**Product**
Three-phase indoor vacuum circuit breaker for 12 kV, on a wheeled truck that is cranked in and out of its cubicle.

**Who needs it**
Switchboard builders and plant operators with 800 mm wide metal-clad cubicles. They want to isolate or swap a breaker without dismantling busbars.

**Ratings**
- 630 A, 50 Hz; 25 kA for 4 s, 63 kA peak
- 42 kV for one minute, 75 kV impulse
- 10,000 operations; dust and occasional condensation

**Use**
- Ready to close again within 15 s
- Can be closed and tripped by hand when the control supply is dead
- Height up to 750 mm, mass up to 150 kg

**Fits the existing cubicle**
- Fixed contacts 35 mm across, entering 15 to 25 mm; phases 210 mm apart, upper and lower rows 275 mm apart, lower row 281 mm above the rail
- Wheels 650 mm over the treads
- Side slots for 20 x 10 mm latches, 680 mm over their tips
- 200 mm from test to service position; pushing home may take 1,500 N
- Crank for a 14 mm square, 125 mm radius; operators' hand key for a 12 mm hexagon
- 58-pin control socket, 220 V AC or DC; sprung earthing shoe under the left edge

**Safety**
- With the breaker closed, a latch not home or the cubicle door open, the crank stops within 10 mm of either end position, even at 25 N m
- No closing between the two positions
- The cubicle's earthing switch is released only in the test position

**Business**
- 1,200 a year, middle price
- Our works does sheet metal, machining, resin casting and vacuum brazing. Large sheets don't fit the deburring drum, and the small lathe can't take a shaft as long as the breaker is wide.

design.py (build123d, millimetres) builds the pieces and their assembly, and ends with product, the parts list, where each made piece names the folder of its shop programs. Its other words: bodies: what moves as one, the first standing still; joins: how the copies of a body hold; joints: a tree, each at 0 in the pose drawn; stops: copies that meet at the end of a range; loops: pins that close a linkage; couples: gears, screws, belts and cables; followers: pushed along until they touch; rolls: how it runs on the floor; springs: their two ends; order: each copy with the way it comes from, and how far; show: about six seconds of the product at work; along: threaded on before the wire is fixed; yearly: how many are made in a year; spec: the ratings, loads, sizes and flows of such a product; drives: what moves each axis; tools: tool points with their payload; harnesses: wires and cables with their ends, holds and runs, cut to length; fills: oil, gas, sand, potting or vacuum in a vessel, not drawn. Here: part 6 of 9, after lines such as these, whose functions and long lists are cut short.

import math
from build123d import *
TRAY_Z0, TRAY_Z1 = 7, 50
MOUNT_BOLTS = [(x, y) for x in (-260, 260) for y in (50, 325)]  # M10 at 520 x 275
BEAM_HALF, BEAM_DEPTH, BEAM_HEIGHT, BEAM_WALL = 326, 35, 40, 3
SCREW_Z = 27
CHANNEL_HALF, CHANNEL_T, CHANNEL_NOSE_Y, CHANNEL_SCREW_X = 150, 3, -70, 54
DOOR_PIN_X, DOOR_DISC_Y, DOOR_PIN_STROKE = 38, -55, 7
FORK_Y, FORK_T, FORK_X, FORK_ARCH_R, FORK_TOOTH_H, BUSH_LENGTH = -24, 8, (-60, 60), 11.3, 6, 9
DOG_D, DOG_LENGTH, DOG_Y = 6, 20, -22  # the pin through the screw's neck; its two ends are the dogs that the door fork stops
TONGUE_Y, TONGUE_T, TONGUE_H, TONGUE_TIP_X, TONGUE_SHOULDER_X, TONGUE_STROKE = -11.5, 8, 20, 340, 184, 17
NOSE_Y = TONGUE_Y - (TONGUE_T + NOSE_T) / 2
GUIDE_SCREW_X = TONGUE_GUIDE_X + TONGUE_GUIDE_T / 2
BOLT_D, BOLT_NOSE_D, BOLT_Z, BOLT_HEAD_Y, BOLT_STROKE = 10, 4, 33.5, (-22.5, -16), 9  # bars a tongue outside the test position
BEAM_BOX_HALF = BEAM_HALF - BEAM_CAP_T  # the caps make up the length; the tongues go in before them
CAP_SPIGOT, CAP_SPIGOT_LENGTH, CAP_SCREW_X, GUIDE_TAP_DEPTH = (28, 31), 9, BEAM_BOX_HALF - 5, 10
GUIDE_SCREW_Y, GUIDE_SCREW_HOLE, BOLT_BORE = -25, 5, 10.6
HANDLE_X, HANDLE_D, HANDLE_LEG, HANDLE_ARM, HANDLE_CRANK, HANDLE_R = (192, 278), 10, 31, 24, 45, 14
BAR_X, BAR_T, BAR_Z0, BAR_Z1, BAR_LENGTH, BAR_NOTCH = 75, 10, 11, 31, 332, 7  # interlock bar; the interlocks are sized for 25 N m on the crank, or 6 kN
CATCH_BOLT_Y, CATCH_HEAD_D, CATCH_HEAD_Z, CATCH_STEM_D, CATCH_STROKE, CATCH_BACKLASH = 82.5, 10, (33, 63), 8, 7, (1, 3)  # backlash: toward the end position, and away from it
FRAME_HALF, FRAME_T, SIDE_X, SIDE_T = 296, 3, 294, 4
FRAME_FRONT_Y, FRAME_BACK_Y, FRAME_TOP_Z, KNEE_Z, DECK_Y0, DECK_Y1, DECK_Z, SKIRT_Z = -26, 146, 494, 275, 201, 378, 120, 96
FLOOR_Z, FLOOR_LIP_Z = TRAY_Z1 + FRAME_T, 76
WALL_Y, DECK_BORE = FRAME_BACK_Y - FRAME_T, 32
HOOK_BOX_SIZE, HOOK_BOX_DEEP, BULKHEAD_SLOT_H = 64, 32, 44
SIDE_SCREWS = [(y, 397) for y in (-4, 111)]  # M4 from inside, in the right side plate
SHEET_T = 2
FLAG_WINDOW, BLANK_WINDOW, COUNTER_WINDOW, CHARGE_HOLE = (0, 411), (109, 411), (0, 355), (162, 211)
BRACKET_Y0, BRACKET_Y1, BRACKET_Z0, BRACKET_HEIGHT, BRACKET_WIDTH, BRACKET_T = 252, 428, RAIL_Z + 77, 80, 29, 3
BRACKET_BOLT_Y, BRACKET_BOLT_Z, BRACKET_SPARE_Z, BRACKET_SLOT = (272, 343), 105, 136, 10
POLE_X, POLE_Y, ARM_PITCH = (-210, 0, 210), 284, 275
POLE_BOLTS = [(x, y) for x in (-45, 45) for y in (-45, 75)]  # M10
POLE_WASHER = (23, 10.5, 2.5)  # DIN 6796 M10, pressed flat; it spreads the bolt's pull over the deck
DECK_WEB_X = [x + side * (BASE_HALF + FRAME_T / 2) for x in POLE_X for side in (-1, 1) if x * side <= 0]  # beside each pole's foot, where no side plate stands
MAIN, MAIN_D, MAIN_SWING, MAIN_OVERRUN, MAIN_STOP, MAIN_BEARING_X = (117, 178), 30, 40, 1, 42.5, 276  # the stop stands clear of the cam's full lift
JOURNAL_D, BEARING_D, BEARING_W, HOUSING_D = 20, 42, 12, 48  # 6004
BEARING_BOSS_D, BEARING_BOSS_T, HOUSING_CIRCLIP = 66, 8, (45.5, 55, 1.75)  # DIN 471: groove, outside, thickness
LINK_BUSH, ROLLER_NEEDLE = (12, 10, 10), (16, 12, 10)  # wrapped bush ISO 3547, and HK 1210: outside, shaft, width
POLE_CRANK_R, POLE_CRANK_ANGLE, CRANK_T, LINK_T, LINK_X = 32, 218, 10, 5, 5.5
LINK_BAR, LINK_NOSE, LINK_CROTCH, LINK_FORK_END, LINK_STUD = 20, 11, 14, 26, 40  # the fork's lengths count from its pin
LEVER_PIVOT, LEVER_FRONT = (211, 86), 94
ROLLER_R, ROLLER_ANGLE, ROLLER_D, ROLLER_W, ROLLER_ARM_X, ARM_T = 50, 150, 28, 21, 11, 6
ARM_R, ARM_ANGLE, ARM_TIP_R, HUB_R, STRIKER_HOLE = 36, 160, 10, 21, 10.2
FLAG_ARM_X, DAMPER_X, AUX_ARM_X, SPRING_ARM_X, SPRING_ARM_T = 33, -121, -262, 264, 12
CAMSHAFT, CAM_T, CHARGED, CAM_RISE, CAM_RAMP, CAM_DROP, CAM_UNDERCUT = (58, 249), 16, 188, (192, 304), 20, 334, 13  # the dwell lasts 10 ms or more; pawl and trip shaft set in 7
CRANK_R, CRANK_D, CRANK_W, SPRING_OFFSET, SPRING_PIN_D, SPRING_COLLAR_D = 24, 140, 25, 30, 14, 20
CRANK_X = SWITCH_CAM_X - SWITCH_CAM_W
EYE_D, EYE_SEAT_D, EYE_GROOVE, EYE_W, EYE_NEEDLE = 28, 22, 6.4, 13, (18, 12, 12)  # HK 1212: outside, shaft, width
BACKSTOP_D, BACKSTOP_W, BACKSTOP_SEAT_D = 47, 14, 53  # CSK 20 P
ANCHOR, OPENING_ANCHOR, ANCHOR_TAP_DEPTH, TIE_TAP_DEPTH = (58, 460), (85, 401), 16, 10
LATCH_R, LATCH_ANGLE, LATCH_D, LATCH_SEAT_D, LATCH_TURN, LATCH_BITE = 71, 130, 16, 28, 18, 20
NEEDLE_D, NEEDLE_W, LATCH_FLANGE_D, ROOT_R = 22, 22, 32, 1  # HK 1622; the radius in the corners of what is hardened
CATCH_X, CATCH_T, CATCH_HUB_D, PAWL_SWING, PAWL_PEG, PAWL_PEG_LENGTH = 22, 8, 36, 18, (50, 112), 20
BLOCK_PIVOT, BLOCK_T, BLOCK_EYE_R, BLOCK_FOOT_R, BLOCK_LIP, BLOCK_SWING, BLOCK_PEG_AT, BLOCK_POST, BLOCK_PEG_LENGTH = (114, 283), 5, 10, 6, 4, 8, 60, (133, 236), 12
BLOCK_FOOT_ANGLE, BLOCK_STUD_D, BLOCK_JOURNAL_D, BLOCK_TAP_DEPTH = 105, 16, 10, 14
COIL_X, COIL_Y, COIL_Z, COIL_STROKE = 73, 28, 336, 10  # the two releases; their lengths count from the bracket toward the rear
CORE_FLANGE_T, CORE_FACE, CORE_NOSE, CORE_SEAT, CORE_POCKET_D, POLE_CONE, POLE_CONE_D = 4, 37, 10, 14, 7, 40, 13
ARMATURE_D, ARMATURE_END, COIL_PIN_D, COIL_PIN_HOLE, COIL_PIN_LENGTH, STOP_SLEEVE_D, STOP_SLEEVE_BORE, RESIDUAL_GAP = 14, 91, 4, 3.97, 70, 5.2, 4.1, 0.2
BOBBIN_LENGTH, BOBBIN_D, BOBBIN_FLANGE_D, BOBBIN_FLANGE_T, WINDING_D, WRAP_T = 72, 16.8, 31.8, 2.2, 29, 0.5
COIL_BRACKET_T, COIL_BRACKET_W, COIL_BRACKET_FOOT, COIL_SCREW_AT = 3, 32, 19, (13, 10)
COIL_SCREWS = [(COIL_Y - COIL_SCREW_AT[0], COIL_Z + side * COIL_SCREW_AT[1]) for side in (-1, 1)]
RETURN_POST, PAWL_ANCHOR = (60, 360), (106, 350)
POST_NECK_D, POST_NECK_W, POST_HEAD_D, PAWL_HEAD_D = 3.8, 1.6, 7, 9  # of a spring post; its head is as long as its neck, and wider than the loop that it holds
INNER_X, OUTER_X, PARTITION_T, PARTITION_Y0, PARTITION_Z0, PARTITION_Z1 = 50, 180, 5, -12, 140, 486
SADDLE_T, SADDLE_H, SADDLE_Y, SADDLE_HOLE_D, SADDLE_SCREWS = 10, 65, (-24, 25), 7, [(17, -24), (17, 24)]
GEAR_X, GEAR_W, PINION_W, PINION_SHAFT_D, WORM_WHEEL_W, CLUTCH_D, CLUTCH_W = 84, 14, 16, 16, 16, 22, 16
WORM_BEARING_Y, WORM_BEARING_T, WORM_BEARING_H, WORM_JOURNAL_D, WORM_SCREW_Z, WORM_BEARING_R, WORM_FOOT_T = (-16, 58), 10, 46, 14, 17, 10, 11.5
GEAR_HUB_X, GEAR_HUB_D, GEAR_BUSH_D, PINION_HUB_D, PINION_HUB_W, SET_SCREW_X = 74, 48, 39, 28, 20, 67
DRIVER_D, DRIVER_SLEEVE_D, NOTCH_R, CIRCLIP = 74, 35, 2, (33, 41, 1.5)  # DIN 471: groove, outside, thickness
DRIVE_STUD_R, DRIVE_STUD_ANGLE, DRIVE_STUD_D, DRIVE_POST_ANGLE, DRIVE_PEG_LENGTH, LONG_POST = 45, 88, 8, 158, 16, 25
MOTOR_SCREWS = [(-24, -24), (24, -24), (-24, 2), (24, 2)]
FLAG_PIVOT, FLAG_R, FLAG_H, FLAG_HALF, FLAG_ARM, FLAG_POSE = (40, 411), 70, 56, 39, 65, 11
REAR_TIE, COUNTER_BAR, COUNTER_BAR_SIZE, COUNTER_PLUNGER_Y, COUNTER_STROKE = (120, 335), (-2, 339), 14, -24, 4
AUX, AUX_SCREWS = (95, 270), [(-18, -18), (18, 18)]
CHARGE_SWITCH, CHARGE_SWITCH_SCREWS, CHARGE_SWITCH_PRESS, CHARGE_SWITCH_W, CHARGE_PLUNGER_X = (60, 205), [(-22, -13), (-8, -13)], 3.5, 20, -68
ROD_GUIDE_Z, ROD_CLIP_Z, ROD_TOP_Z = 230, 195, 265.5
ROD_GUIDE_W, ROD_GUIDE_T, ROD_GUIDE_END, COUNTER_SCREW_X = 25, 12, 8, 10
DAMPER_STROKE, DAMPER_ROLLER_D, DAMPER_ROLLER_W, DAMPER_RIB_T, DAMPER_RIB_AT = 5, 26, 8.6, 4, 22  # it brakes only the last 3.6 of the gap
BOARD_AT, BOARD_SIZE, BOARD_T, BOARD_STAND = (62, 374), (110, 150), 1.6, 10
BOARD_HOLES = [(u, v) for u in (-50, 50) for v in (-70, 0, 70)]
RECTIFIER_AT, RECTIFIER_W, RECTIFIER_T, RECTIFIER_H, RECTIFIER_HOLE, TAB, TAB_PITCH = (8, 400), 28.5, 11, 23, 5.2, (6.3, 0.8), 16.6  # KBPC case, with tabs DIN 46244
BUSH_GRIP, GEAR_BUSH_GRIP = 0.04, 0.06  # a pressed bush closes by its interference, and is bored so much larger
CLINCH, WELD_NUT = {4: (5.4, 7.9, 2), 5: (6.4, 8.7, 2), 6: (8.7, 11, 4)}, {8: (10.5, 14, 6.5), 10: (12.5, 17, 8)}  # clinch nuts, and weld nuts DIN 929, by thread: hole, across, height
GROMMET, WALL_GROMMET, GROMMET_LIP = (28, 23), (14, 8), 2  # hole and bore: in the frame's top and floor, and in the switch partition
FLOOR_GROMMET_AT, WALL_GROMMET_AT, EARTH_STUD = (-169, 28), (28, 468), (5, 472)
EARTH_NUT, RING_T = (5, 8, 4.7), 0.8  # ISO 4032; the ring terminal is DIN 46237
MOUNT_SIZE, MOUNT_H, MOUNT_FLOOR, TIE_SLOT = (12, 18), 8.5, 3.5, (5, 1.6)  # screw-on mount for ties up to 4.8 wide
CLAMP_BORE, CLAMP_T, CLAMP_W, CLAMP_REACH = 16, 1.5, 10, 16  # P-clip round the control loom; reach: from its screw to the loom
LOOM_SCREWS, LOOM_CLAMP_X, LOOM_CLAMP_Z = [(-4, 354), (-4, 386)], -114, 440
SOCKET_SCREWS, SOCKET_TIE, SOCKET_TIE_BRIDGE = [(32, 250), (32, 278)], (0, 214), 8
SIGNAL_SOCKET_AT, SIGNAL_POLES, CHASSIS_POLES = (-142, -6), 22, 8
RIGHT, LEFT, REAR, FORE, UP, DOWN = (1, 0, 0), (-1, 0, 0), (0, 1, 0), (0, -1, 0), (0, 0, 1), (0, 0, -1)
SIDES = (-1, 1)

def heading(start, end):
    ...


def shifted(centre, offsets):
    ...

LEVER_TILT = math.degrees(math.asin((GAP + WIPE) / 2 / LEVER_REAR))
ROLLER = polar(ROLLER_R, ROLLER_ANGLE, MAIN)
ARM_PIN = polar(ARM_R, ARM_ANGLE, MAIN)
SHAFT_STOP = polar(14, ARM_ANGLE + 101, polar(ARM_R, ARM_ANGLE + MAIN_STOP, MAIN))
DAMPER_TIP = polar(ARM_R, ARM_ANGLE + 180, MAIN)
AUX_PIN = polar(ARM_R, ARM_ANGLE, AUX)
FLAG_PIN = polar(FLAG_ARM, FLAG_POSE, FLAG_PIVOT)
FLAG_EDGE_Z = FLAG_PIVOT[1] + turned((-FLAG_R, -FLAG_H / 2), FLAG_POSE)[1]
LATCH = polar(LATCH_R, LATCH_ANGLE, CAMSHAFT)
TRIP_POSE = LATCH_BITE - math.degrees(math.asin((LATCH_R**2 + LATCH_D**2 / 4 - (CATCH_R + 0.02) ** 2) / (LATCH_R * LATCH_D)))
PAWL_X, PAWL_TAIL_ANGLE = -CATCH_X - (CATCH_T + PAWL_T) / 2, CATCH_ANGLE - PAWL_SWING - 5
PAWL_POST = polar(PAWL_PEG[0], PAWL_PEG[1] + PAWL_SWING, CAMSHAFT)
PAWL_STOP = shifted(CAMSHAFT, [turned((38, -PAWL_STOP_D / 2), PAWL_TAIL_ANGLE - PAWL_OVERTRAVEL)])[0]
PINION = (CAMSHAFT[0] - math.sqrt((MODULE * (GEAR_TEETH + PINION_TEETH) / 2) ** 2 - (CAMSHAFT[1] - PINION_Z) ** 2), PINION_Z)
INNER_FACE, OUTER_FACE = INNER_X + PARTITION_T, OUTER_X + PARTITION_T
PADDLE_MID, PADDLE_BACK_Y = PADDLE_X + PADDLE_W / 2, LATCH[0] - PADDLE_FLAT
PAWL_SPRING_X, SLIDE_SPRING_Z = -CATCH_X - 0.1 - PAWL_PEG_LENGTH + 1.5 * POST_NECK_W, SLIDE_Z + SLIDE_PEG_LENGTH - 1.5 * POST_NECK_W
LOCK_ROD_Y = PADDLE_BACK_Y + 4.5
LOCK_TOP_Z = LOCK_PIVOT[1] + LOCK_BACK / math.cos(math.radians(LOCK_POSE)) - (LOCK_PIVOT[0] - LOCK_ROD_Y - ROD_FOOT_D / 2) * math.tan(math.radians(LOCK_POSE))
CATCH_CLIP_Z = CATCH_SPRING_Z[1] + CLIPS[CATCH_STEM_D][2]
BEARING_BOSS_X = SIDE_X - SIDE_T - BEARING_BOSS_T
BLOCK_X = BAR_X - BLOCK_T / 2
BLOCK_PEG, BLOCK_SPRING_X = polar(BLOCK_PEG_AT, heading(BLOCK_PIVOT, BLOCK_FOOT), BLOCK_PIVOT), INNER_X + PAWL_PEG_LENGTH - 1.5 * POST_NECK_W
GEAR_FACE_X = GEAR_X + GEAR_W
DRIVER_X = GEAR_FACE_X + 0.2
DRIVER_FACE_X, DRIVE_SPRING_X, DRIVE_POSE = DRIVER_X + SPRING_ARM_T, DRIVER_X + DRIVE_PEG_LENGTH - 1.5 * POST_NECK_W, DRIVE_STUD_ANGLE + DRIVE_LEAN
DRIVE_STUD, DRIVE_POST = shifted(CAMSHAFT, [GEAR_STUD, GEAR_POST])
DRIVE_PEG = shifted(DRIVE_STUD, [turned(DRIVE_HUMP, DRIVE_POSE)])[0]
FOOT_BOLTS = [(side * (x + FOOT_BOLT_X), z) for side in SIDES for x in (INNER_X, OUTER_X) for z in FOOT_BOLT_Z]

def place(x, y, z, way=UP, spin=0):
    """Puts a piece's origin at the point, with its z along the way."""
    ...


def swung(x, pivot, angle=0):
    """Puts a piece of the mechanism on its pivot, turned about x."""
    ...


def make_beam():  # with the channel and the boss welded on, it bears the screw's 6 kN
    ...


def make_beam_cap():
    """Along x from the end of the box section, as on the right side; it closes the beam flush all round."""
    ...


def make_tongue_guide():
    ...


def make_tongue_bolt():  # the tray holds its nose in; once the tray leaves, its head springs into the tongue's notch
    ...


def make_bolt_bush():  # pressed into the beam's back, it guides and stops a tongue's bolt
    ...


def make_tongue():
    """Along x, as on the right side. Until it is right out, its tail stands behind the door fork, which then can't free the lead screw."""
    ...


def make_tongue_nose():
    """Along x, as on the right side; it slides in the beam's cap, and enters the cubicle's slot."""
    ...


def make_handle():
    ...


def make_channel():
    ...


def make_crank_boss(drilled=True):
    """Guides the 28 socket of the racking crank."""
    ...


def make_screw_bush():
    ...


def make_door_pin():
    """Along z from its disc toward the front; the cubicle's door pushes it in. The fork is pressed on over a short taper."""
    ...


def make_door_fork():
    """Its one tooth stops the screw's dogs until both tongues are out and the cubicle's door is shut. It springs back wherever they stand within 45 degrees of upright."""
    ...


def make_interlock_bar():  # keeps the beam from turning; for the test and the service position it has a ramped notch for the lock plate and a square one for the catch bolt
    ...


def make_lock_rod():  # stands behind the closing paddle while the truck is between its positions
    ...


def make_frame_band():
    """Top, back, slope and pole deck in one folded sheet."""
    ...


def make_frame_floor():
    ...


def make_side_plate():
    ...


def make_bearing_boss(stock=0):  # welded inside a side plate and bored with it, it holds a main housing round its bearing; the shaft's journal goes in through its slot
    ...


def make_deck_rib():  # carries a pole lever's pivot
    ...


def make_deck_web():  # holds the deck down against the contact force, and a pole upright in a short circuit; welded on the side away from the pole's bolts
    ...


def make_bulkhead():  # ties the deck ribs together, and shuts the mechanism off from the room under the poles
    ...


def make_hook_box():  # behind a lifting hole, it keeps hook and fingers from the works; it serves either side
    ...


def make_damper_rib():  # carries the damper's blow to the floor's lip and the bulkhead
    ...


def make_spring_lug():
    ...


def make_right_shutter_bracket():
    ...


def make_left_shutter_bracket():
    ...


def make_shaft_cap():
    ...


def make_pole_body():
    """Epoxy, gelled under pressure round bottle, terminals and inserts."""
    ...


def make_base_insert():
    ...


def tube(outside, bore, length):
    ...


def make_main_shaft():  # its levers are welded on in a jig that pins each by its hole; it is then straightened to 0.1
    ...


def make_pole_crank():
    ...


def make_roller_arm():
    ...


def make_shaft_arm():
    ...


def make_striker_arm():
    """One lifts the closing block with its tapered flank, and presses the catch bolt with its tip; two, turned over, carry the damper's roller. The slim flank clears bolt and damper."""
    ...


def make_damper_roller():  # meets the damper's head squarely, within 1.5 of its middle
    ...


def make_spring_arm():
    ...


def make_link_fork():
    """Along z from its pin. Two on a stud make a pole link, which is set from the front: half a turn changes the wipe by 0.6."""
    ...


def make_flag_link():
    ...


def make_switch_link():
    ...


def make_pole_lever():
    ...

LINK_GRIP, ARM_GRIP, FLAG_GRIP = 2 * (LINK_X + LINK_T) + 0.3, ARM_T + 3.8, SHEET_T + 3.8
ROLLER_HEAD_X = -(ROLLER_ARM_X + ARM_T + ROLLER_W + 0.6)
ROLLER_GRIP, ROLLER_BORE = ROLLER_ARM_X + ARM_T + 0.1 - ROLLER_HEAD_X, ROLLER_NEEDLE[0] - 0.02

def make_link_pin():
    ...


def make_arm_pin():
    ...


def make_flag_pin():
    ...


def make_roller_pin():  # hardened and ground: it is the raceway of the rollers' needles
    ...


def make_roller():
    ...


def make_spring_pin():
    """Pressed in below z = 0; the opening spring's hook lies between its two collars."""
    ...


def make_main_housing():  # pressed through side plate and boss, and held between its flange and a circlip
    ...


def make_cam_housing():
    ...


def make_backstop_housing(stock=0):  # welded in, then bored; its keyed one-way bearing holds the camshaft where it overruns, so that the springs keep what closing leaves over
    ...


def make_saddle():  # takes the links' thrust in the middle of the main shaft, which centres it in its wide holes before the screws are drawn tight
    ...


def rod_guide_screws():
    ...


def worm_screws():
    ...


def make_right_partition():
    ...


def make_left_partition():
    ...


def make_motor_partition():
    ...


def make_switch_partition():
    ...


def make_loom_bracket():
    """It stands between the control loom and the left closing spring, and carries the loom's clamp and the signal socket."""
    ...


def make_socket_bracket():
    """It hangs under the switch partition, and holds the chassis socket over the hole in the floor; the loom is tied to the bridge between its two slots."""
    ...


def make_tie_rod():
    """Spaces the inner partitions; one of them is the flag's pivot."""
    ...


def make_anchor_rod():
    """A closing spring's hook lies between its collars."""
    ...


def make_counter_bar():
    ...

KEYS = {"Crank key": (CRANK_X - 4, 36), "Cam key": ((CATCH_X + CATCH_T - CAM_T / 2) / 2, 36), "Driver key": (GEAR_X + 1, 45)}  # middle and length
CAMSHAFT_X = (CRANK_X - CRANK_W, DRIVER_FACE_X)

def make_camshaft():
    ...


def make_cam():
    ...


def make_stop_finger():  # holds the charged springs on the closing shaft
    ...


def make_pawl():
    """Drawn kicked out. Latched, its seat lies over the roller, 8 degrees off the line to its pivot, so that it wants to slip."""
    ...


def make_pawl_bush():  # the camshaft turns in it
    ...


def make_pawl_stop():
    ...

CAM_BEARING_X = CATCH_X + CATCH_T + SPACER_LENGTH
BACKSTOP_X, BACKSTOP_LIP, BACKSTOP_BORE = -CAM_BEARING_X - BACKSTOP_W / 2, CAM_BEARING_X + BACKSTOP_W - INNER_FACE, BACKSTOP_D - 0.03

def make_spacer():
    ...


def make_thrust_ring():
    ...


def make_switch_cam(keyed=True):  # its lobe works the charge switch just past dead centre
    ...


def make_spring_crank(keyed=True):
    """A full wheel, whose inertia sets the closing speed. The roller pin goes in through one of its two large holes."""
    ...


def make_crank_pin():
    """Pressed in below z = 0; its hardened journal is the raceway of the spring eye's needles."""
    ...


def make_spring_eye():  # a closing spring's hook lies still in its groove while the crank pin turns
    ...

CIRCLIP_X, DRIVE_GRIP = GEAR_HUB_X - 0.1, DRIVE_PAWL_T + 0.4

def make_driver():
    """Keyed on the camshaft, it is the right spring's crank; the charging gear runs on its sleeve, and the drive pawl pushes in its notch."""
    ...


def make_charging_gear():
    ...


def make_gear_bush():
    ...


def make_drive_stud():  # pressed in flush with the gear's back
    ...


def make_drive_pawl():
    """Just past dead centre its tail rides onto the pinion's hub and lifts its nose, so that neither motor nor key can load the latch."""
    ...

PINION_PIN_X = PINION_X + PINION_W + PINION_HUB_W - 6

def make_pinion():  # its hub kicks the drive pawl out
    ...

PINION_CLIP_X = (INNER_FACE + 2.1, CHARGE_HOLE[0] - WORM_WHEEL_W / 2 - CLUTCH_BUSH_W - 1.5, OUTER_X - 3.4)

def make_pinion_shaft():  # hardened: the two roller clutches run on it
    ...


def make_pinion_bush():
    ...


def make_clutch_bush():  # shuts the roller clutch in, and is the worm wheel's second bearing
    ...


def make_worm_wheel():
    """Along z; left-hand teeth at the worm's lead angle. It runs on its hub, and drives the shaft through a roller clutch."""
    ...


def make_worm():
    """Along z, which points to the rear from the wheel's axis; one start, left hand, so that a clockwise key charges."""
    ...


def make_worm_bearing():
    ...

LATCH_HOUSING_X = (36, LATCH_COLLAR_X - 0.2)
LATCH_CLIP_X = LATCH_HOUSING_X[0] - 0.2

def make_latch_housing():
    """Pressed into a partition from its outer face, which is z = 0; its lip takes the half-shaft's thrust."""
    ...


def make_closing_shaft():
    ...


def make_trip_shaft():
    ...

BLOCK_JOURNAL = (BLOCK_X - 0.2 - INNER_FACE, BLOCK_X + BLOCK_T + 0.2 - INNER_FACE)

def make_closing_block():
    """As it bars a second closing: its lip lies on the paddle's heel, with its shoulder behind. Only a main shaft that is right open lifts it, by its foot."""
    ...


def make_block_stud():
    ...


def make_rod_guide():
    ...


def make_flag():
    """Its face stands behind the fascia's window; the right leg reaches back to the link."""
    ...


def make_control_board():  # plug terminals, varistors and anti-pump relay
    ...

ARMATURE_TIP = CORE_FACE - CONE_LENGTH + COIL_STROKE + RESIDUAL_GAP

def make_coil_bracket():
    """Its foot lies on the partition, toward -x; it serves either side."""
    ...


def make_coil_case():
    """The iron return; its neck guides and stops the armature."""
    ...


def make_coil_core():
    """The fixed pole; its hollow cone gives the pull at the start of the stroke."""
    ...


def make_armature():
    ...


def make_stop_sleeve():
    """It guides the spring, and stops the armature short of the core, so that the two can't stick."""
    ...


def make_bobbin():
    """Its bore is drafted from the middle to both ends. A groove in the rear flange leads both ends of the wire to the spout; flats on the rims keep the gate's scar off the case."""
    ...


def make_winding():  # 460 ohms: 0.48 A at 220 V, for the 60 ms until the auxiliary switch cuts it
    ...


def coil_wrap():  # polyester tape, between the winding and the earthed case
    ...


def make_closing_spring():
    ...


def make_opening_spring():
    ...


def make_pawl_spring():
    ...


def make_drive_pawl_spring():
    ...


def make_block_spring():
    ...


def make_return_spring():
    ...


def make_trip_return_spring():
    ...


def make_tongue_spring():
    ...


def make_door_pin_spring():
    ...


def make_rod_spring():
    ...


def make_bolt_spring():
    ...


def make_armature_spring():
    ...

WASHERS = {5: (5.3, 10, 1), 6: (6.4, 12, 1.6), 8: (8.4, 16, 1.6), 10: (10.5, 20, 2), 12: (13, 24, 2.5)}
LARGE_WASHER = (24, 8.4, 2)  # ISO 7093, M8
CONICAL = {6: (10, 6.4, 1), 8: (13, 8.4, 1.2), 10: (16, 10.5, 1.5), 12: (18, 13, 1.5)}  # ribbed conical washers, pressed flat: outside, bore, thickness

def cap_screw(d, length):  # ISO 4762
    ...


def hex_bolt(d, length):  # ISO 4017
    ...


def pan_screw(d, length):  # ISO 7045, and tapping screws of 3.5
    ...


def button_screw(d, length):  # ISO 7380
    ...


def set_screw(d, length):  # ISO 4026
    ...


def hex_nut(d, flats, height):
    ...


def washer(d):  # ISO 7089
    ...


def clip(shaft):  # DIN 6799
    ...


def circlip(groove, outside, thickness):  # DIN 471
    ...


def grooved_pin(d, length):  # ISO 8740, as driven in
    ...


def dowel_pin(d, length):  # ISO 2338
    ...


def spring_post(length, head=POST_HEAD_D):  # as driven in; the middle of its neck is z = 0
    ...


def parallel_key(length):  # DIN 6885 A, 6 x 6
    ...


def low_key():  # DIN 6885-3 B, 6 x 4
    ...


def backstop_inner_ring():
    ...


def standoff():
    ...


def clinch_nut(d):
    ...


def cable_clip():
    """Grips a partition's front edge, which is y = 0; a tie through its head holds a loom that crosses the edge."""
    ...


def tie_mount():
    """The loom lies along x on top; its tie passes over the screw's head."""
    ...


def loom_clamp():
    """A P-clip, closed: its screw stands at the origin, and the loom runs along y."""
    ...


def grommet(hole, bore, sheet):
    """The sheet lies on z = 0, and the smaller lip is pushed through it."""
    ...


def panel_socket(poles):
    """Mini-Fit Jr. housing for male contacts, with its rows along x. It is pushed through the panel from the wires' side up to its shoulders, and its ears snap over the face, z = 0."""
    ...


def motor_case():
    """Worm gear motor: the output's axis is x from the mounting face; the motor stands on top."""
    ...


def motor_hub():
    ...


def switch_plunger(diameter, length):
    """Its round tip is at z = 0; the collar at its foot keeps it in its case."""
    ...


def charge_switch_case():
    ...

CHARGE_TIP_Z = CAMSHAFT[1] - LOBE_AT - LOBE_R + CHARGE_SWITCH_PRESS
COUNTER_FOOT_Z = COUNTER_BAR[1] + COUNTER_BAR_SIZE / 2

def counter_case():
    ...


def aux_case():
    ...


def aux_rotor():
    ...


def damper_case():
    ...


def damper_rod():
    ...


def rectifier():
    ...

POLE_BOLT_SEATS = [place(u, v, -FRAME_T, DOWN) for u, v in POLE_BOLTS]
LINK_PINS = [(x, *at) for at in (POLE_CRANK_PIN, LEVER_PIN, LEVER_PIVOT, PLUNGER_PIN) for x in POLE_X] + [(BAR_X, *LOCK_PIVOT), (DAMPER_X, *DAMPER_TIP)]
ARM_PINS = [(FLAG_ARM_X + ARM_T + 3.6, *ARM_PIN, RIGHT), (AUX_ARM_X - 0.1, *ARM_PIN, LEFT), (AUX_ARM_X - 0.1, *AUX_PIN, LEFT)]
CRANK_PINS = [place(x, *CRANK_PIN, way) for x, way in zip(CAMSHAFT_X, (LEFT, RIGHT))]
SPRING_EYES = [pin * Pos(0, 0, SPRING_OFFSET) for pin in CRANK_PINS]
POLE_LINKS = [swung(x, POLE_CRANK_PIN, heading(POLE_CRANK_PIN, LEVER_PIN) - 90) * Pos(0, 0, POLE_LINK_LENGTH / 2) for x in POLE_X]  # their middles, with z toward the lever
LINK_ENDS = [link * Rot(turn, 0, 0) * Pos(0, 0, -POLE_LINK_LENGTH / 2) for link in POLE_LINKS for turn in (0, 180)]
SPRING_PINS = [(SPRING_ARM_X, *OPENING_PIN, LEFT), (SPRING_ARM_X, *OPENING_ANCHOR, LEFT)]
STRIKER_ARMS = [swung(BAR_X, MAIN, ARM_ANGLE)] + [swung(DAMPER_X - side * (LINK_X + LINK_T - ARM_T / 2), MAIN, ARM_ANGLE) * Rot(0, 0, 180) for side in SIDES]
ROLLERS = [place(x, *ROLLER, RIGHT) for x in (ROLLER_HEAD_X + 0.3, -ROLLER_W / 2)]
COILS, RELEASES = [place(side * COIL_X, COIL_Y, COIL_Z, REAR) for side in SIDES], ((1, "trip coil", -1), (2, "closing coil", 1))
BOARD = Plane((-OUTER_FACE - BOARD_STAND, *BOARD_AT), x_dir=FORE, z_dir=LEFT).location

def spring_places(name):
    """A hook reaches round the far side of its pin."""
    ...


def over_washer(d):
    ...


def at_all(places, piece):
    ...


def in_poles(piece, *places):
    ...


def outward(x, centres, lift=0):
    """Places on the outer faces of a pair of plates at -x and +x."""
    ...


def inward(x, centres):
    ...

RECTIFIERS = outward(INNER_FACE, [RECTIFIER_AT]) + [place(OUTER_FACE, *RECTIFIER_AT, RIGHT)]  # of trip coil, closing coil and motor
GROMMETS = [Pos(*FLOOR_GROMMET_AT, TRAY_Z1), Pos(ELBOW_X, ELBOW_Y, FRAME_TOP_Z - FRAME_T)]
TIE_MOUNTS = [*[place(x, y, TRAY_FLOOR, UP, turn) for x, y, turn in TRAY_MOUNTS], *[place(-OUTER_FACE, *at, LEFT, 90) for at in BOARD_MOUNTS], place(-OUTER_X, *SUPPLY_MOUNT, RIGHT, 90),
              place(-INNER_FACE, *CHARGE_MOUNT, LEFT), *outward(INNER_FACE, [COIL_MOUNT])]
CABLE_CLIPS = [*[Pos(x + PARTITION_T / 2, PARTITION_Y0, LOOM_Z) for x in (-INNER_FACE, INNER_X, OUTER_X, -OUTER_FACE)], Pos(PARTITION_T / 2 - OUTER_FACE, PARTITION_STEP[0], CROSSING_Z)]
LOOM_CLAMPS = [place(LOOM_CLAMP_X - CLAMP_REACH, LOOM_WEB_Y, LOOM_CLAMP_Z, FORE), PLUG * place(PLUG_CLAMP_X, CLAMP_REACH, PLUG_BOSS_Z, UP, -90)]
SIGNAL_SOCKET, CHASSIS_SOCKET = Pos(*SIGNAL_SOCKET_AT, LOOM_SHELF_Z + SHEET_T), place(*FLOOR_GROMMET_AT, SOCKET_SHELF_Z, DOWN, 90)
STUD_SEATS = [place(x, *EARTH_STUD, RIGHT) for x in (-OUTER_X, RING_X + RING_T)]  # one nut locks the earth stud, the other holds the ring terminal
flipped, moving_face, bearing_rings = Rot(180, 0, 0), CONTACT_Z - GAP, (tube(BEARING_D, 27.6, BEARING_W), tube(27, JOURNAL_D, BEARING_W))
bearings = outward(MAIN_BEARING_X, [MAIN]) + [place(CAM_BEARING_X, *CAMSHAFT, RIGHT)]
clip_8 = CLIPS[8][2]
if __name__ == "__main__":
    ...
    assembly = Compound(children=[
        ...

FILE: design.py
        place(0, DOG_Y, SCREW_Z - DOG_LENGTH / 2, UP) * grooved_pin(DOG_D, DOG_LENGTH),  # Dog pin-1
        make_beam(),  # Beam-1
        Pos(BAR_X, 0, 0) * make_interlock_bar(),  # Interlock bar-1
        *at_all([place(0, -BEAM_DEPTH, SCREW_Z, FORE), place(0, 0, SCREW_Z, REAR)], make_screw_bush()),  # Screw bush
        *at_all([Pos(side * GUIDE_SCREW_X, 0, 0) for side in SIDES], make_tongue_guide()),  # Tongue guide
        *at_all([place(side * GUIDE_SCREW_X, GUIDE_SCREW_Y, SCREW_Z - BEAM_HEIGHT / 2, DOWN) for side in SIDES], button_screw(4, 8)),  # Guide screw
        *at_all([Pos(side * BEAM_BOX_HALF, 0, SCREW_Z) * Rot(0, turn, 0) for side, turn in zip(SIDES, (180, 0))], make_beam_cap()),  # Beam cap
        *at_all([place(side * CAP_SCREW_X, 0, SCREW_Z, REAR) for side in SIDES], button_screw(4, 8)),  # Beam cap screw
        *at_all([Pos(0, TONGUE_Y, SCREW_Z) * Rot(0, 0, turn) for turn in (180, 0)], make_tongue()),  # Tongue
        *at_all([Pos(0, NOSE_Y, SCREW_Z) * Rot(0, 0, turn) for turn in (180, 0)], make_tongue_nose()),  # Tongue nose
        *at_all(spring_places("Tongue spring"), make_tongue_spring()),  # Tongue spring
        *at_all([Pos(side * sum(HANDLE_X) / 2, TONGUE_Y - TONGUE_T / 2, SCREW_Z) for side in SIDES], make_handle()),  # Handle
        *at_all([place(side * x, TONGUE_Y + TONGUE_T / 2, SCREW_Z, REAR) for side in SIDES for x in HANDLE_X], button_screw(5, 16)),  # Handle screw
        *at_all([place(side * GUIDE_SCREW_X, 0, BOLT_Z, REAR) for side in SIDES], make_tongue_bolt()),  # Tongue bolt
        *at_all([place(side * GUIDE_SCREW_X, 0, BOLT_Z, REAR) for side in SIDES], make_bolt_bush()),  # Bolt bush
        *at_all(spring_places("Bolt spring"), make_bolt_spring()),  # Bolt spring
        make_channel(),  # Channel-1
        place(0, -BEAM_DEPTH - CHANNEL_T, SCREW_Z, FORE) * make_crank_boss(),  # Crank boss-1
        *at_all([place(side * CHANNEL_SCREW_X, -BEAM_DEPTH - CHANNEL_T, SCREW_Z, FORE) for side in SIDES], button_screw(5, 8)),  # Channel screw
        place(DOOR_PIN_X, DOOR_DISC_Y, SCREW_Z, FORE) * make_door_pin(),  # Door pin-1
        Pos(0, FORK_Y, SCREW_Z) * make_door_fork(),  # Door fork-1
        *at_all(spring_places("Door pin spring"), make_door_pin_spring()),  # Door pin spring
        place(DOOR_PIN_X, 0, SCREW_Z, REAR, 90) * clip(8),  # Door pin clip-1
        # frame
        make_frame_floor(),  # Frame floor-1
        *at_all([Pos(-SIDE_X, 0, 0), Pos(SIDE_X - SIDE_T, 0, 0)], make_side_plate()),  # Side plate
        *at_all([swung(x, MAIN) for x in (SIDE_T - SIDE_X, BEARING_BOSS_X)], make_bearing_boss()),  # Bearing boss
        *at_all([place(SIDE_X - SIDE_T, *at, LEFT) for at in SIDE_SCREWS], hex_bolt(4, 8)),  # Side screw
        make_frame_band(),  # Frame band-1
        *at_all([Pos(x + off, 0, 0) for x in POLE_X for off in (-LINK_X - LINK_T, LINK_X)], make_deck_rib()),  # Deck rib
        *at_all([Pos(x, 0, 0) for x in DECK_WEB_X], make_deck_web()),  # Deck web
        make_bulkhead(),  # Bulkhead-1
        *at_all([place(side * (SIDE_X - SIDE_T - HOOK_BOX_DEEP), WALL_Y - FRAME_T, FRAME_TOP_Z - 2 * FRAME_T, (side, 0, 0), spin) for side, spin in zip(SIDES, (90, 180))], make_hook_box()),  # Hook box
        Pos(SPRING_ARM_X, 0, 0) * make_spring_lug(),  # Spring lug-1
        *at_all([Pos(DAMPER_X + side * DAMPER_RIB_AT, 0, 0) for side in SIDES], make_damper_rib()),  # Damper rib
        *at_all([Pos(x, y, FLOOR_Z) for x, y in MOUNT_BOLTS], tube(*CONICAL[10])),  # Mount washer
        *at_all([Pos(x, y, FLOOR_Z) * over_washer(10) for x, y in MOUNT_BOLTS], hex_bolt(10, 20)),  # Mount bolt
        Pos(-SIDE_X, 0, 0) * make_left_shutter_bracket(),  # Left shutter bracket-1
        Pos(SIDE_X, 0, 0) * make_right_shutter_bracket(),  # Right shutter bracket-1
        *at_all(outward(SIDE_X + BRACKET_T, [(y, BRACKET_BOLT_Z) for y in BRACKET_BOLT_Y]), washer(8)),  # Bracket washer
        *at_all(outward(SIDE_X + BRACKET_T, [(y, BRACKET_BOLT_Z) for y in BRACKET_BOLT_Y], 1.6), hex_bolt(8, 16)),  # Bracket bolt
        *at_all(inward(SIDE_X - SIDE_T, [(y, BRACKET_BOLT_Z) for y in BRACKET_BOLT_Y]), hex_nut(8, *WELD_NUT[8][1:])),  # Bracket nut
        # main shaft and pole linkage
        place(0, *MAIN, RIGHT) * make_main_shaft(),  # Main shaft-1
        *at_all([swung(x - CRANK_T / 2, MAIN, POLE_CRANK_ANGLE) for x in POLE_X], make_pole_crank()),  # Pole crank
        *at_all([swung(x, MAIN, ROLLER_ANGLE) for x in (-ROLLER_ARM_X - ARM_T, ROLLER_ARM_X)], make_roller_arm()),  # Roller arm
        *at_all([swung(x, MAIN, ARM_ANGLE) for x in (FLAG_ARM_X, AUX_ARM_X)], make_shaft_arm()),  # Shaft arm
        *at_all(STRIKER_ARMS, make_striker_arm()),  # Striker arm
        place(DAMPER_X - DAMPER_ROLLER_W / 2, *DAMPER_TIP, RIGHT) * make_damper_roller(),  # Damper roller-1
        swung(SPRING_ARM_X, MAIN, ARM_ANGLE) * make_spring_arm(),  # Spring arm-1
        *at_all(ROLLERS, make_roller()),  # Roller
        *at_all([roller * Pos(0, 0, z) for roller in ROLLERS for z in (0.3, ROLLER_W - ROLLER_NEEDLE[2] - 0.3)], tube(ROLLER_NEEDLE[0], ROLLER_NEEDLE[1] + 0.03, ROLLER_NEEDLE[2])),  # Roller bearing
        place(ROLLER_HEAD_X, *ROLLER, LEFT) * make_roller_pin(),  # Roller pin-1
        place(ROLLER_HEAD_X + ROLLER_GRIP, *ROLLER, RIGHT, 45) * clip(12),  # Roller clip-1
        *at_all(outward(SIDE_X, [MAIN]), make_main_housing()),  # Main housing
        *at_all(inward(BEARING_BOSS_X, [MAIN]), circlip(*HOUSING_CIRCLIP)),  # Housing circlip
        *at_all(bearings, bearing_rings[0]),  # Bearing outer ring
        *at_all(bearings, bearing_rings[1]),  # Bearing inner ring
        *at_all(outward(SIDE_X, [MAIN]), make_shaft_cap()),  # Shaft cap
        *at_all([swung(x, LEVER_PIVOT, -LEVER_TILT) for x in POLE_X], make_pole_lever()),  # Pole lever
        *at_all([place(x - CRANK_T / 2, y, z, RIGHT) for x, y, z in LINK_PINS if x in POLE_X], tube(LINK_BUSH[0] + BUSH_GRIP, *LINK_BUSH[1:])),  # Link bush
        *at_all(LINK_ENDS, make_link_fork()),  # Link fork
        *at_all([link * Pos(0, 0, LINK_STUD / 2) for link in POLE_LINKS], set_screw(10, LINK_STUD)),  # Link stud
        *at_all([end * Pos(0, 0, LINK_FORK_END) for end in LINK_ENDS], hex_nut(10, 16, 5)),  # Link nut
        *at_all([place(x - LINK_GRIP / 2, y, z, LEFT) for x, y, z in LINK_PINS], make_link_pin()),  # Link pin
        *at_all([place(x + LINK_GRIP / 2, y, z, RIGHT, 270 if z < TRAY_Z1 else 180 if y > MAIN[0] + MAIN_D / 2 else 0) for x, y, z in LINK_PINS], clip(10)),  # Link clip
        *at_all([place(*at) for at in SPRING_PINS], make_spring_pin()),  # Spring pin
        *at_all(spring_places("Opening spring"), make_opening_spring()),  # Opening spring
        Pos(DAMPER_X, DAMPER_TIP[0], FLOOR_Z) * damper_case(),  # Damper-1
        Pos(DAMPER_X, DAMPER_TIP[0], FLOOR_Z) * damper_rod(),  # Damper rod-1
        place(DAMPER_X, DAMPER_TIP[0], TRAY_Z1, DOWN) * hex_bolt(8, 16),  # Damper bolt-1
        # mechanism
        make_left_partition(),  # Left partition-1
        make_right_partition(),  # Right partition-1
        make_switch_partition(),  # Switch partition-1
        make_motor_partition(),  # Motor partition-1
        *at_all([place(x, FRAME_BACK_Y, z, REAR) for x, z in FOOT_BOLTS], tube(*CONICAL[8])),  # Partition washer
        *at_all([place(x, FRAME_BACK_Y, z, REAR) * over_washer(8) for x, z in FOOT_BOLTS], hex_bolt(8, 16)),  # Partition bolt
        *at_all([place(x, WALL_Y - PARTITION_T, z, FORE) for x, z in FOOT_BOLTS], hex_nut(8, *WELD_NUT[8][1:])),  # Partition nut
        *at_all([place(0, *at, RIGHT) for at in (FLAG_PIVOT, REAR_TIE)], make_tie_rod()),  # Tie rod
        swung(0, COUNTER_BAR) * make_counter_bar(),  # Counter bar-1
        *at_all(outward(INNER_FACE, (FLAG_PIVOT, REAR_TIE, COUNTER_BAR)), cap_screw(6, 12)),  # Tie screw
        *at_all(outward(INNER_FACE, [ANCHOR]), make_anchor_rod()),  # Anchor rod
        *at_all([place(side * INNER_X, *ANCHOR, (-side, 0, 0)) for side in SIDES] + outward(OUTER_FACE, [ANCHOR]), hex_bolt(8, 16)),  # Anchor bolt
        *at_all([swung(x, MAIN) for x in (-INNER_FACE - SADDLE_T, INNER_FACE)], make_saddle()),  # Saddle
        *at_all(outward(INNER_FACE + SADDLE_T, shifted(MAIN, SADDLE_SCREWS)), cap_screw(6, 16)),  # Saddle screw
        place(INNER_FACE, *CAMSHAFT, RIGHT) * make_cam_housing(),  # Cam housing-1
        place(-INNER_FACE, *CAMSHAFT, LEFT) * make_backstop_housing(),  # Backstop housing-1
        place(-CAM_BEARING_X, *CAMSHAFT, LEFT) * tube(BACKSTOP_D, 29.6, BACKSTOP_W),  # Backstop outer ring-1
        swung(BACKSTOP_X, CAMSHAFT) * backstop_inner_ring(),  # Backstop inner ring-1
        swung(BACKSTOP_X, CAMSHAFT) * low_key(),  # Backstop key-1
        swung(0, CAMSHAFT) * make_camshaft(),  # Camshaft-1
        swung(KEYS["Crank key"][0], CAMSHAFT) * parallel_key(KEYS["Crank key"][1]),  # Crank key-1
        swung(KEYS["Cam key"][0], CAMSHAFT) * parallel_key(KEYS["Cam key"][1]),  # Cam key-1
        swung(KEYS["Driver key"][0], CAMSHAFT) * parallel_key(KEYS["Driver key"][1]),  # Driver key-1
        swung(0, CAMSHAFT) * make_cam(),  # Cam-1
        swung(0, CAMSHAFT) * make_stop_finger(),  # Stop finger-1
        swung(PAWL_X, CAMSHAFT) * make_pawl(),  # Pawl-1
        place(PAWL_X, *CAMSHAFT, RIGHT) * make_pawl_bush(),  # Pawl bush-1
        *at_all([place(-CAM_T / 2, *CAMSHAFT, LEFT)] + outward(CATCH_X + CATCH_T, [CAMSHAFT]), make_spacer()),  # Spacer
        *at_all([place(side * (CAM_BEARING_X + wide), *CAMSHAFT, (side, 0, 0)) for side, wide in zip(SIDES, (BACKSTOP_W, BEARING_W))], make_thrust_ring()),  # Thrust ring
        swung(CRANK_X, CAMSHAFT) * make_switch_cam(),  # Switch cam-1
        swung(CRANK_X - CRANK_W, CAMSHAFT) * make_spring_crank(),  # Spring crank-1
        place(CAMSHAFT_X[0], *CAMSHAFT, LEFT) * tube(*LARGE_WASHER),  # Crank washer-1
        place(CAMSHAFT_X[0] - LARGE_WASHER[2], *CAMSHAFT, LEFT) * button_screw(8, 16),  # Crank screw-1
        *at_all(CRANK_PINS, make_crank_pin()),  # Crank pin
        *at_all(SPRING_EYES, make_spring_eye()),  # Spring eye
        *at_all([eye * Pos(0, 0, EYE_W / 2 - EYE_NEEDLE[2]) for eye in SPRING_EYES], tube(EYE_NEEDLE[0], EYE_NEEDLE[1] + 0.03, EYE_NEEDLE[2])),  # Eye bearing
        *at_all([eye * Pos(0, 0, EYE_W / 2 + 0.2) for eye in SPRING_EYES], clip(EYE_NEEDLE[1])),  # Eye clip
        swung(0, CAMSHAFT) * make_driver(),  # Driver-1
        swung(0, CAMSHAFT) * make_charging_gear(),  # Charging gear-1
        place(GEAR_HUB_X, *CAMSHAFT, RIGHT) * make_gear_bush(),  # Gear bush-1
        place(CIRCLIP_X, *CAMSHAFT, LEFT) * circlip(*CIRCLIP),  # Gear circlip-1
        place(GEAR_FACE_X, *DRIVE_STUD, RIGHT) * make_drive_stud(),  # Drive stud-1
        swung(DRIVER_X, DRIVE_STUD, DRIVE_POSE) * make_drive_pawl(),  # Drive pawl-1
        place(GEAR_FACE_X + DRIVE_GRIP, *DRIVE_STUD, RIGHT, -90) * clip(DRIVE_STUD_D),  # Drive clip-1
        place(DRIVE_SPRING_X, *DRIVE_PEG, RIGHT) * spring_post(DRIVE_PEG_LENGTH),  # Drive peg-1
        place(DRIVE_SPRING_X, *DRIVE_POST, RIGHT) * spring_post(LONG_POST),  # Drive post-1
        *at_all(spring_places("Drive pawl spring"), make_drive_pawl_spring()),  # Drive pawl spring
        place(SET_SCREW_X, CAMSHAFT[0], CAMSHAFT[1] - 18.5, DOWN) * set_screw(5, 6),  # Set screw-1
        *at_all(spring_places("Closing spring"), make_closing_spring()),  # Closing spring

        place(PAWL_SPRING_X, *PAWL_POST, LEFT) * spring_post(PAWL_PEG_LENGTH, PAWL_HEAD_D),  # Pawl peg-1
        place(PAWL_SPRING_X, *PAWL_ANCHOR, RIGHT) * spring_post(PAWL_PEG_LENGTH, PAWL_HEAD_D),  # Pawl post-1
        *at_all(outward(PADDLE_MID, [RETURN_POST]), spring_post(LONG_POST)),  # Return post
        place(-INNER_X, *PAWL_STOP, RIGHT) * make_pawl_stop(),  # Pawl stop-1
        place(-INNER_FACE, *PAWL_STOP, LEFT) * button_screw(8, 16),  # Pawl stop screw-1
        place(INNER_FACE, *SHAFT_STOP, LEFT) * grooved_pin(8, 24),  # Shaft stop-1
        *at_all(spring_places("Pawl spring"), make_pawl_spring()),  # Pawl spring
        *at_all(outward(INNER_FACE, [LATCH]), make_latch_housing()),  # Latch housing
        *at_all(outward(LATCH_HOUSING_X[0], [LATCH]), tube(NEEDLE_D, LATCH_D + 0.03, NEEDLE_W)),  # Needle bearing
        swung(0, LATCH, TRIP_POSE) * make_trip_shaft(),  # Trip shaft-1
        swung(0, LATCH) * make_closing_shaft(),  # Closing shaft-1
        *at_all([place(side * LATCH_CLIP_X, *LATCH, (-side, 0, 0)) for side in SIDES], clip(LATCH_D)),  # Latch clip
        *at_all(spring_places("Trip return spring"), make_trip_return_spring()),  # Trip return spring
        *at_all(spring_places("Return spring"), make_return_spring()),  # Return spring
        place(INNER_FACE, *BLOCK_PIVOT, RIGHT) * make_block_stud(),  # Block stud-1
        place(INNER_X, *BLOCK_PIVOT, LEFT) * cap_screw(6, 16),  # Block screw-1
        swung(BLOCK_X, BLOCK_PIVOT, -BLOCK_SWING) * make_closing_block(),  # Closing block-1
        place(INNER_FACE + BLOCK_JOURNAL[1], *BLOCK_PIVOT, RIGHT, 180) * clip(BLOCK_JOURNAL_D),  # Block clip-1
        place(BLOCK_SPRING_X, *BLOCK_PEG, LEFT) * spring_post(BLOCK_PEG_LENGTH),  # Block peg-1
        place(BLOCK_SPRING_X, *BLOCK_POST, RIGHT) * spring_post(PAWL_PEG_LENGTH),  # Block post-1
        *at_all(spring_places("Block spring"), make_block_spring()),  # Block spring
        *at_all([coil * Rot(0, 0, turn) for coil, turn in zip(COILS, (180, 0))], make_coil_bracket()),  # Coil bracket
        *at_all(COILS, make_coil_case()),  # Coil case
        *at_all(COILS, make_coil_core()),  # Coil core
        *at_all([coil * Pos(0, 0, CORE_FLANGE_T) for coil in COILS], make_bobbin()),  # Bobbin
        *at_all([coil * Pos(0, 0, CORE_FLANGE_T) for coil in COILS], make_winding()),  # Winding
        *at_all([coil * Pos(0, 0, CORE_FLANGE_T + BOBBIN_FLANGE_T) for coil in COILS], coil_wrap()),  # Coil wrap
        *at_all(COILS, make_armature()),  # Armature
        *at_all([coil * Pos(0, 0, PADDLE_BACK_Y - COIL_Y) for coil in COILS], dowel_pin(COIL_PIN_D, COIL_PIN_LENGTH)),  # Coil pin
        *at_all([coil * Pos(0, 0, ARMATURE_TIP) for coil in COILS], make_stop_sleeve()),  # Stop sleeve
        *at_all(spring_places("Armature spring"), make_armature_spring()),  # Armature spring
        *at_all([coil * Pos(0, 0, -COIL_BRACKET_T) * flipped * Rot(0, 0, 30) for coil in COILS], hex_nut(10, 16, 5)),  # Coil nut
        *at_all(outward(INNER_FACE + COIL_BRACKET_T, COIL_SCREWS), cap_screw(4, 8)),  # Coil screw
        swung(-INNER_FACE, CHARGE_SWITCH) * charge_switch_case(),  # Charge switch-1
        Pos(CHARGE_PLUNGER_X, CHARGE_SWITCH[0], CHARGE_TIP_Z) * switch_plunger(5, 12),  # Charge plunger-1
        *at_all([place(-INNER_FACE - CHARGE_SWITCH_W, *at, LEFT) for at in shifted(CHARGE_SWITCH, CHARGE_SWITCH_SCREWS)], cap_screw(3, 25)),  # Charge switch screw
        *at_all([place(INNER_FACE, *PINION, RIGHT), place(OUTER_X, *PINION, LEFT)], make_pinion_bush()),  # Pinion bush
        place(0, *PINION, RIGHT) * make_pinion_shaft(),  # Pinion shaft-1
        *at_all([place(x, *PINION, RIGHT) for x in PINION_CLIP_X], clip(PINION_SHAFT_D)),  # Pinion clip
        swung(0, PINION) * make_pinion(),  # Pinion-1
        place(PINION_PIN_X, PINION[0] - 14, PINION[1], REAR) * grooved_pin(5, 28),  # Pinion pin-1
        place(CHARGE_HOLE[0], *PINION, RIGHT) * make_worm_wheel(),  # Worm wheel-1
        place(CHARGE_HOLE[0] - CLUTCH_W / 2, *PINION, LEFT) * make_clutch_bush(),  # Clutch bush-1
        *at_all([place(x, *PINION, RIGHT) for x in (CHARGE_HOLE[0] - CLUTCH_W / 2, OUTER_FACE + 4)], tube(CLUTCH_D, PINION_SHAFT_D + 0.02, CLUTCH_W)),  # Roller clutch
        place(CHARGE_HOLE[0], PINION[0], CHARGE_HOLE[1], REAR) * make_worm(),  # Worm-1
        *at_all([Pos(CHARGE_HOLE[0], y + WORM_BEARING_T / 2, CHARGE_HOLE[1]) for y in WORM_BEARING_Y], make_worm_bearing()),  # Worm bearing
        *at_all([place(OUTER_X - WORM_FOOT_T, *at, LEFT) for at in worm_screws()], cap_screw(5, 16)),  # Worm bearing screw
        swung(OUTER_FACE, PINION) * motor_case(),  # Motor-1
        place(OUTER_FACE + 2, *PINION, RIGHT) * motor_hub(),  # Motor hub-1
        *at_all([place(OUTER_X, *at, LEFT) for at in shifted(PINION, MOTOR_SCREWS)], cap_screw(6, 16)),  # Motor screw
        swung(0, FLAG_PIVOT, FLAG_POSE) * make_flag(),  # Flag-1
        *at_all(outward(FLAG_HALF + 0.2, [FLAG_PIVOT]), clip(10)),  # Flag clip
        swung(FLAG_HALF + 0.5, ARM_PIN, heading(ARM_PIN, FLAG_PIN)) * make_flag_link(),  # Flag link-1
        place(FLAG_HALF + 3.6, *FLAG_PIN, RIGHT) * make_flag_pin(),  # Flag pin-1
        *at_all([place(*at) for at in ARM_PINS], make_arm_pin()),  # Arm pin
        *at_all([place(*at) * Pos(0, 0, -ARM_GRIP - clip_8) for at in ARM_PINS] + [place(FLAG_HALF + 3.6 - FLAG_GRIP, *FLAG_PIN, LEFT, -90)], clip(8)),  # Arm clip
        counter_case(),  # Counter-1
        Pos(0, COUNTER_PLUNGER_Y, FLAG_EDGE_Z) * switch_plunger(7, 16),  # Counter plunger-1
        *at_all([place(side * COUNTER_SCREW_X, COUNTER_BAR[0], COUNTER_FOOT_Z - COUNTER_BAR_SIZE, DOWN) for side in SIDES], cap_screw(3, 20)),  # Counter screw
        swung(-OUTER_FACE, AUX) * aux_case(),  # Auxiliary switch-1
        swung(AUX_ARM_X, AUX, ARM_ANGLE) * aux_rotor(),  # Auxiliary rotor-1
        *at_all([place(-OUTER_X, *at, RIGHT) for at in shifted(AUX, AUX_SCREWS)], cap_screw(4, 12)),  # Auxiliary screw
        swung(AUX_ARM_X + ARM_T + 0.5, ARM_PIN, heading(ARM_PIN, AUX_PIN)) * make_switch_link(),  # Switch link-1
        make_rod_guide(),  # Rod guide-1
        *at_all([place(INNER_X, *at, LEFT) for at in rod_guide_screws()], cap_screw(4, 12)),  # Rod guide screw
        Pos(BAR_X, LOCK_ROD_Y, LOCK_TOP_Z) * make_lock_rod(),  # Lock rod-1
        *at_all([place(BAR_X, y, z - clip_8, UP, 90) for y, z in ((LOCK_ROD_Y, ROD_CLIP_Z), (CATCH_BOLT_Y, CATCH_CLIP_Z))], clip(8)),  # Rod clip
        *at_all(spring_places("Rod spring"), make_rod_spring()),  # Rod spring
        *at_all([BOARD * Pos(u, v, -BOARD_STAND) for u, v in BOARD_HOLES], standoff()),  # Standoff
        BOARD * make_control_board(),  # Control board-1
        *at_all([BOARD * Pos(u, v, BOARD_T) for u, v in BOARD_HOLES], pan_screw(3, 6)),  # Board screw
        *at_all(RECTIFIERS, rectifier()),  # Rectifier
        *at_all([seat * Pos(0, 0, RECTIFIER_T) for seat in RECTIFIERS], cap_screw(5, 16)),  # Rectifier screw
        # what holds and guards the wiring
        make_loom_bracket(),  # Loom bracket-1
        make_socket_bracket(),  # Socket bracket-1
        *at_all([place(SHEET_T - OUTER_X, *at, RIGHT) for at in LOOM_SCREWS] + [place(-OUTER_FACE - SHEET_T, *at, LEFT) for at in SOCKET_SCREWS], button_screw(4, 6)),  # Wiring bracket screw
        SIGNAL_SOCKET * panel_socket(SIGNAL_POLES),  # Signal socket-1
        CHASSIS_SOCKET * panel_socket(CHASSIS_POLES),  # Chassis socket-1
        *at_all(LOOM_CLAMPS, loom_clamp()),  # Loom clamp
        LOOM_CLAMPS[0] * Pos(0, 0, -SHEET_T) * flipped * clinch_nut(4),  # Loom clamp nut-1
        LOOM_CLAMPS[0] * Pos(0, 0, 2 * CLAMP_T) * pan_screw(4, 8),  # Loom clamp screw-1
        LOOM_CLAMPS[1] * Pos(0, 0, 2 * CLAMP_T) * pan_screw(3.5, 13),  # Plug clamp screw-1
        *at_all(GROMMETS, grommet(*GROMMET, FRAME_T)),  # Grommet
        place(-OUTER_X, *WALL_GROMMET_AT, LEFT) * grommet(*WALL_GROMMET, PARTITION_T),  # Partition grommet-1
        *at_all(CABLE_CLIPS, cable_clip()),  # Cable clip
        *at_all(TIE_MOUNTS, tie_mount()),  # Tie mount
        *at_all([mount * Pos(0, 0, MOUNT_FLOOR) for mount in TIE_MOUNTS], button_screw(4, 8)),  # Tie mount screw
        place(-OUTER_FACE, *EARTH_STUD, LEFT) * hex_bolt(5, 20),  # Earth stud-1
        *at_all(STUD_SEATS, washer(5)),  # Earth lead washer
        *at_all([seat * Pos(0, 0, WASHERS[5][2]) for seat in STUD_SEATS], hex_nut(*EARTH_NUT)),  # Earth stud nut
        # poles
        *in_poles(make_pole_body()),  # Pole body
        *in_poles(make_base_insert(), *[Pos(u, v) for u, v in POLE_BOLTS]),  # Base insert
        *in_poles(tube(*POLE_WASHER), *POLE_BOLT_SEATS),  # Pole washer
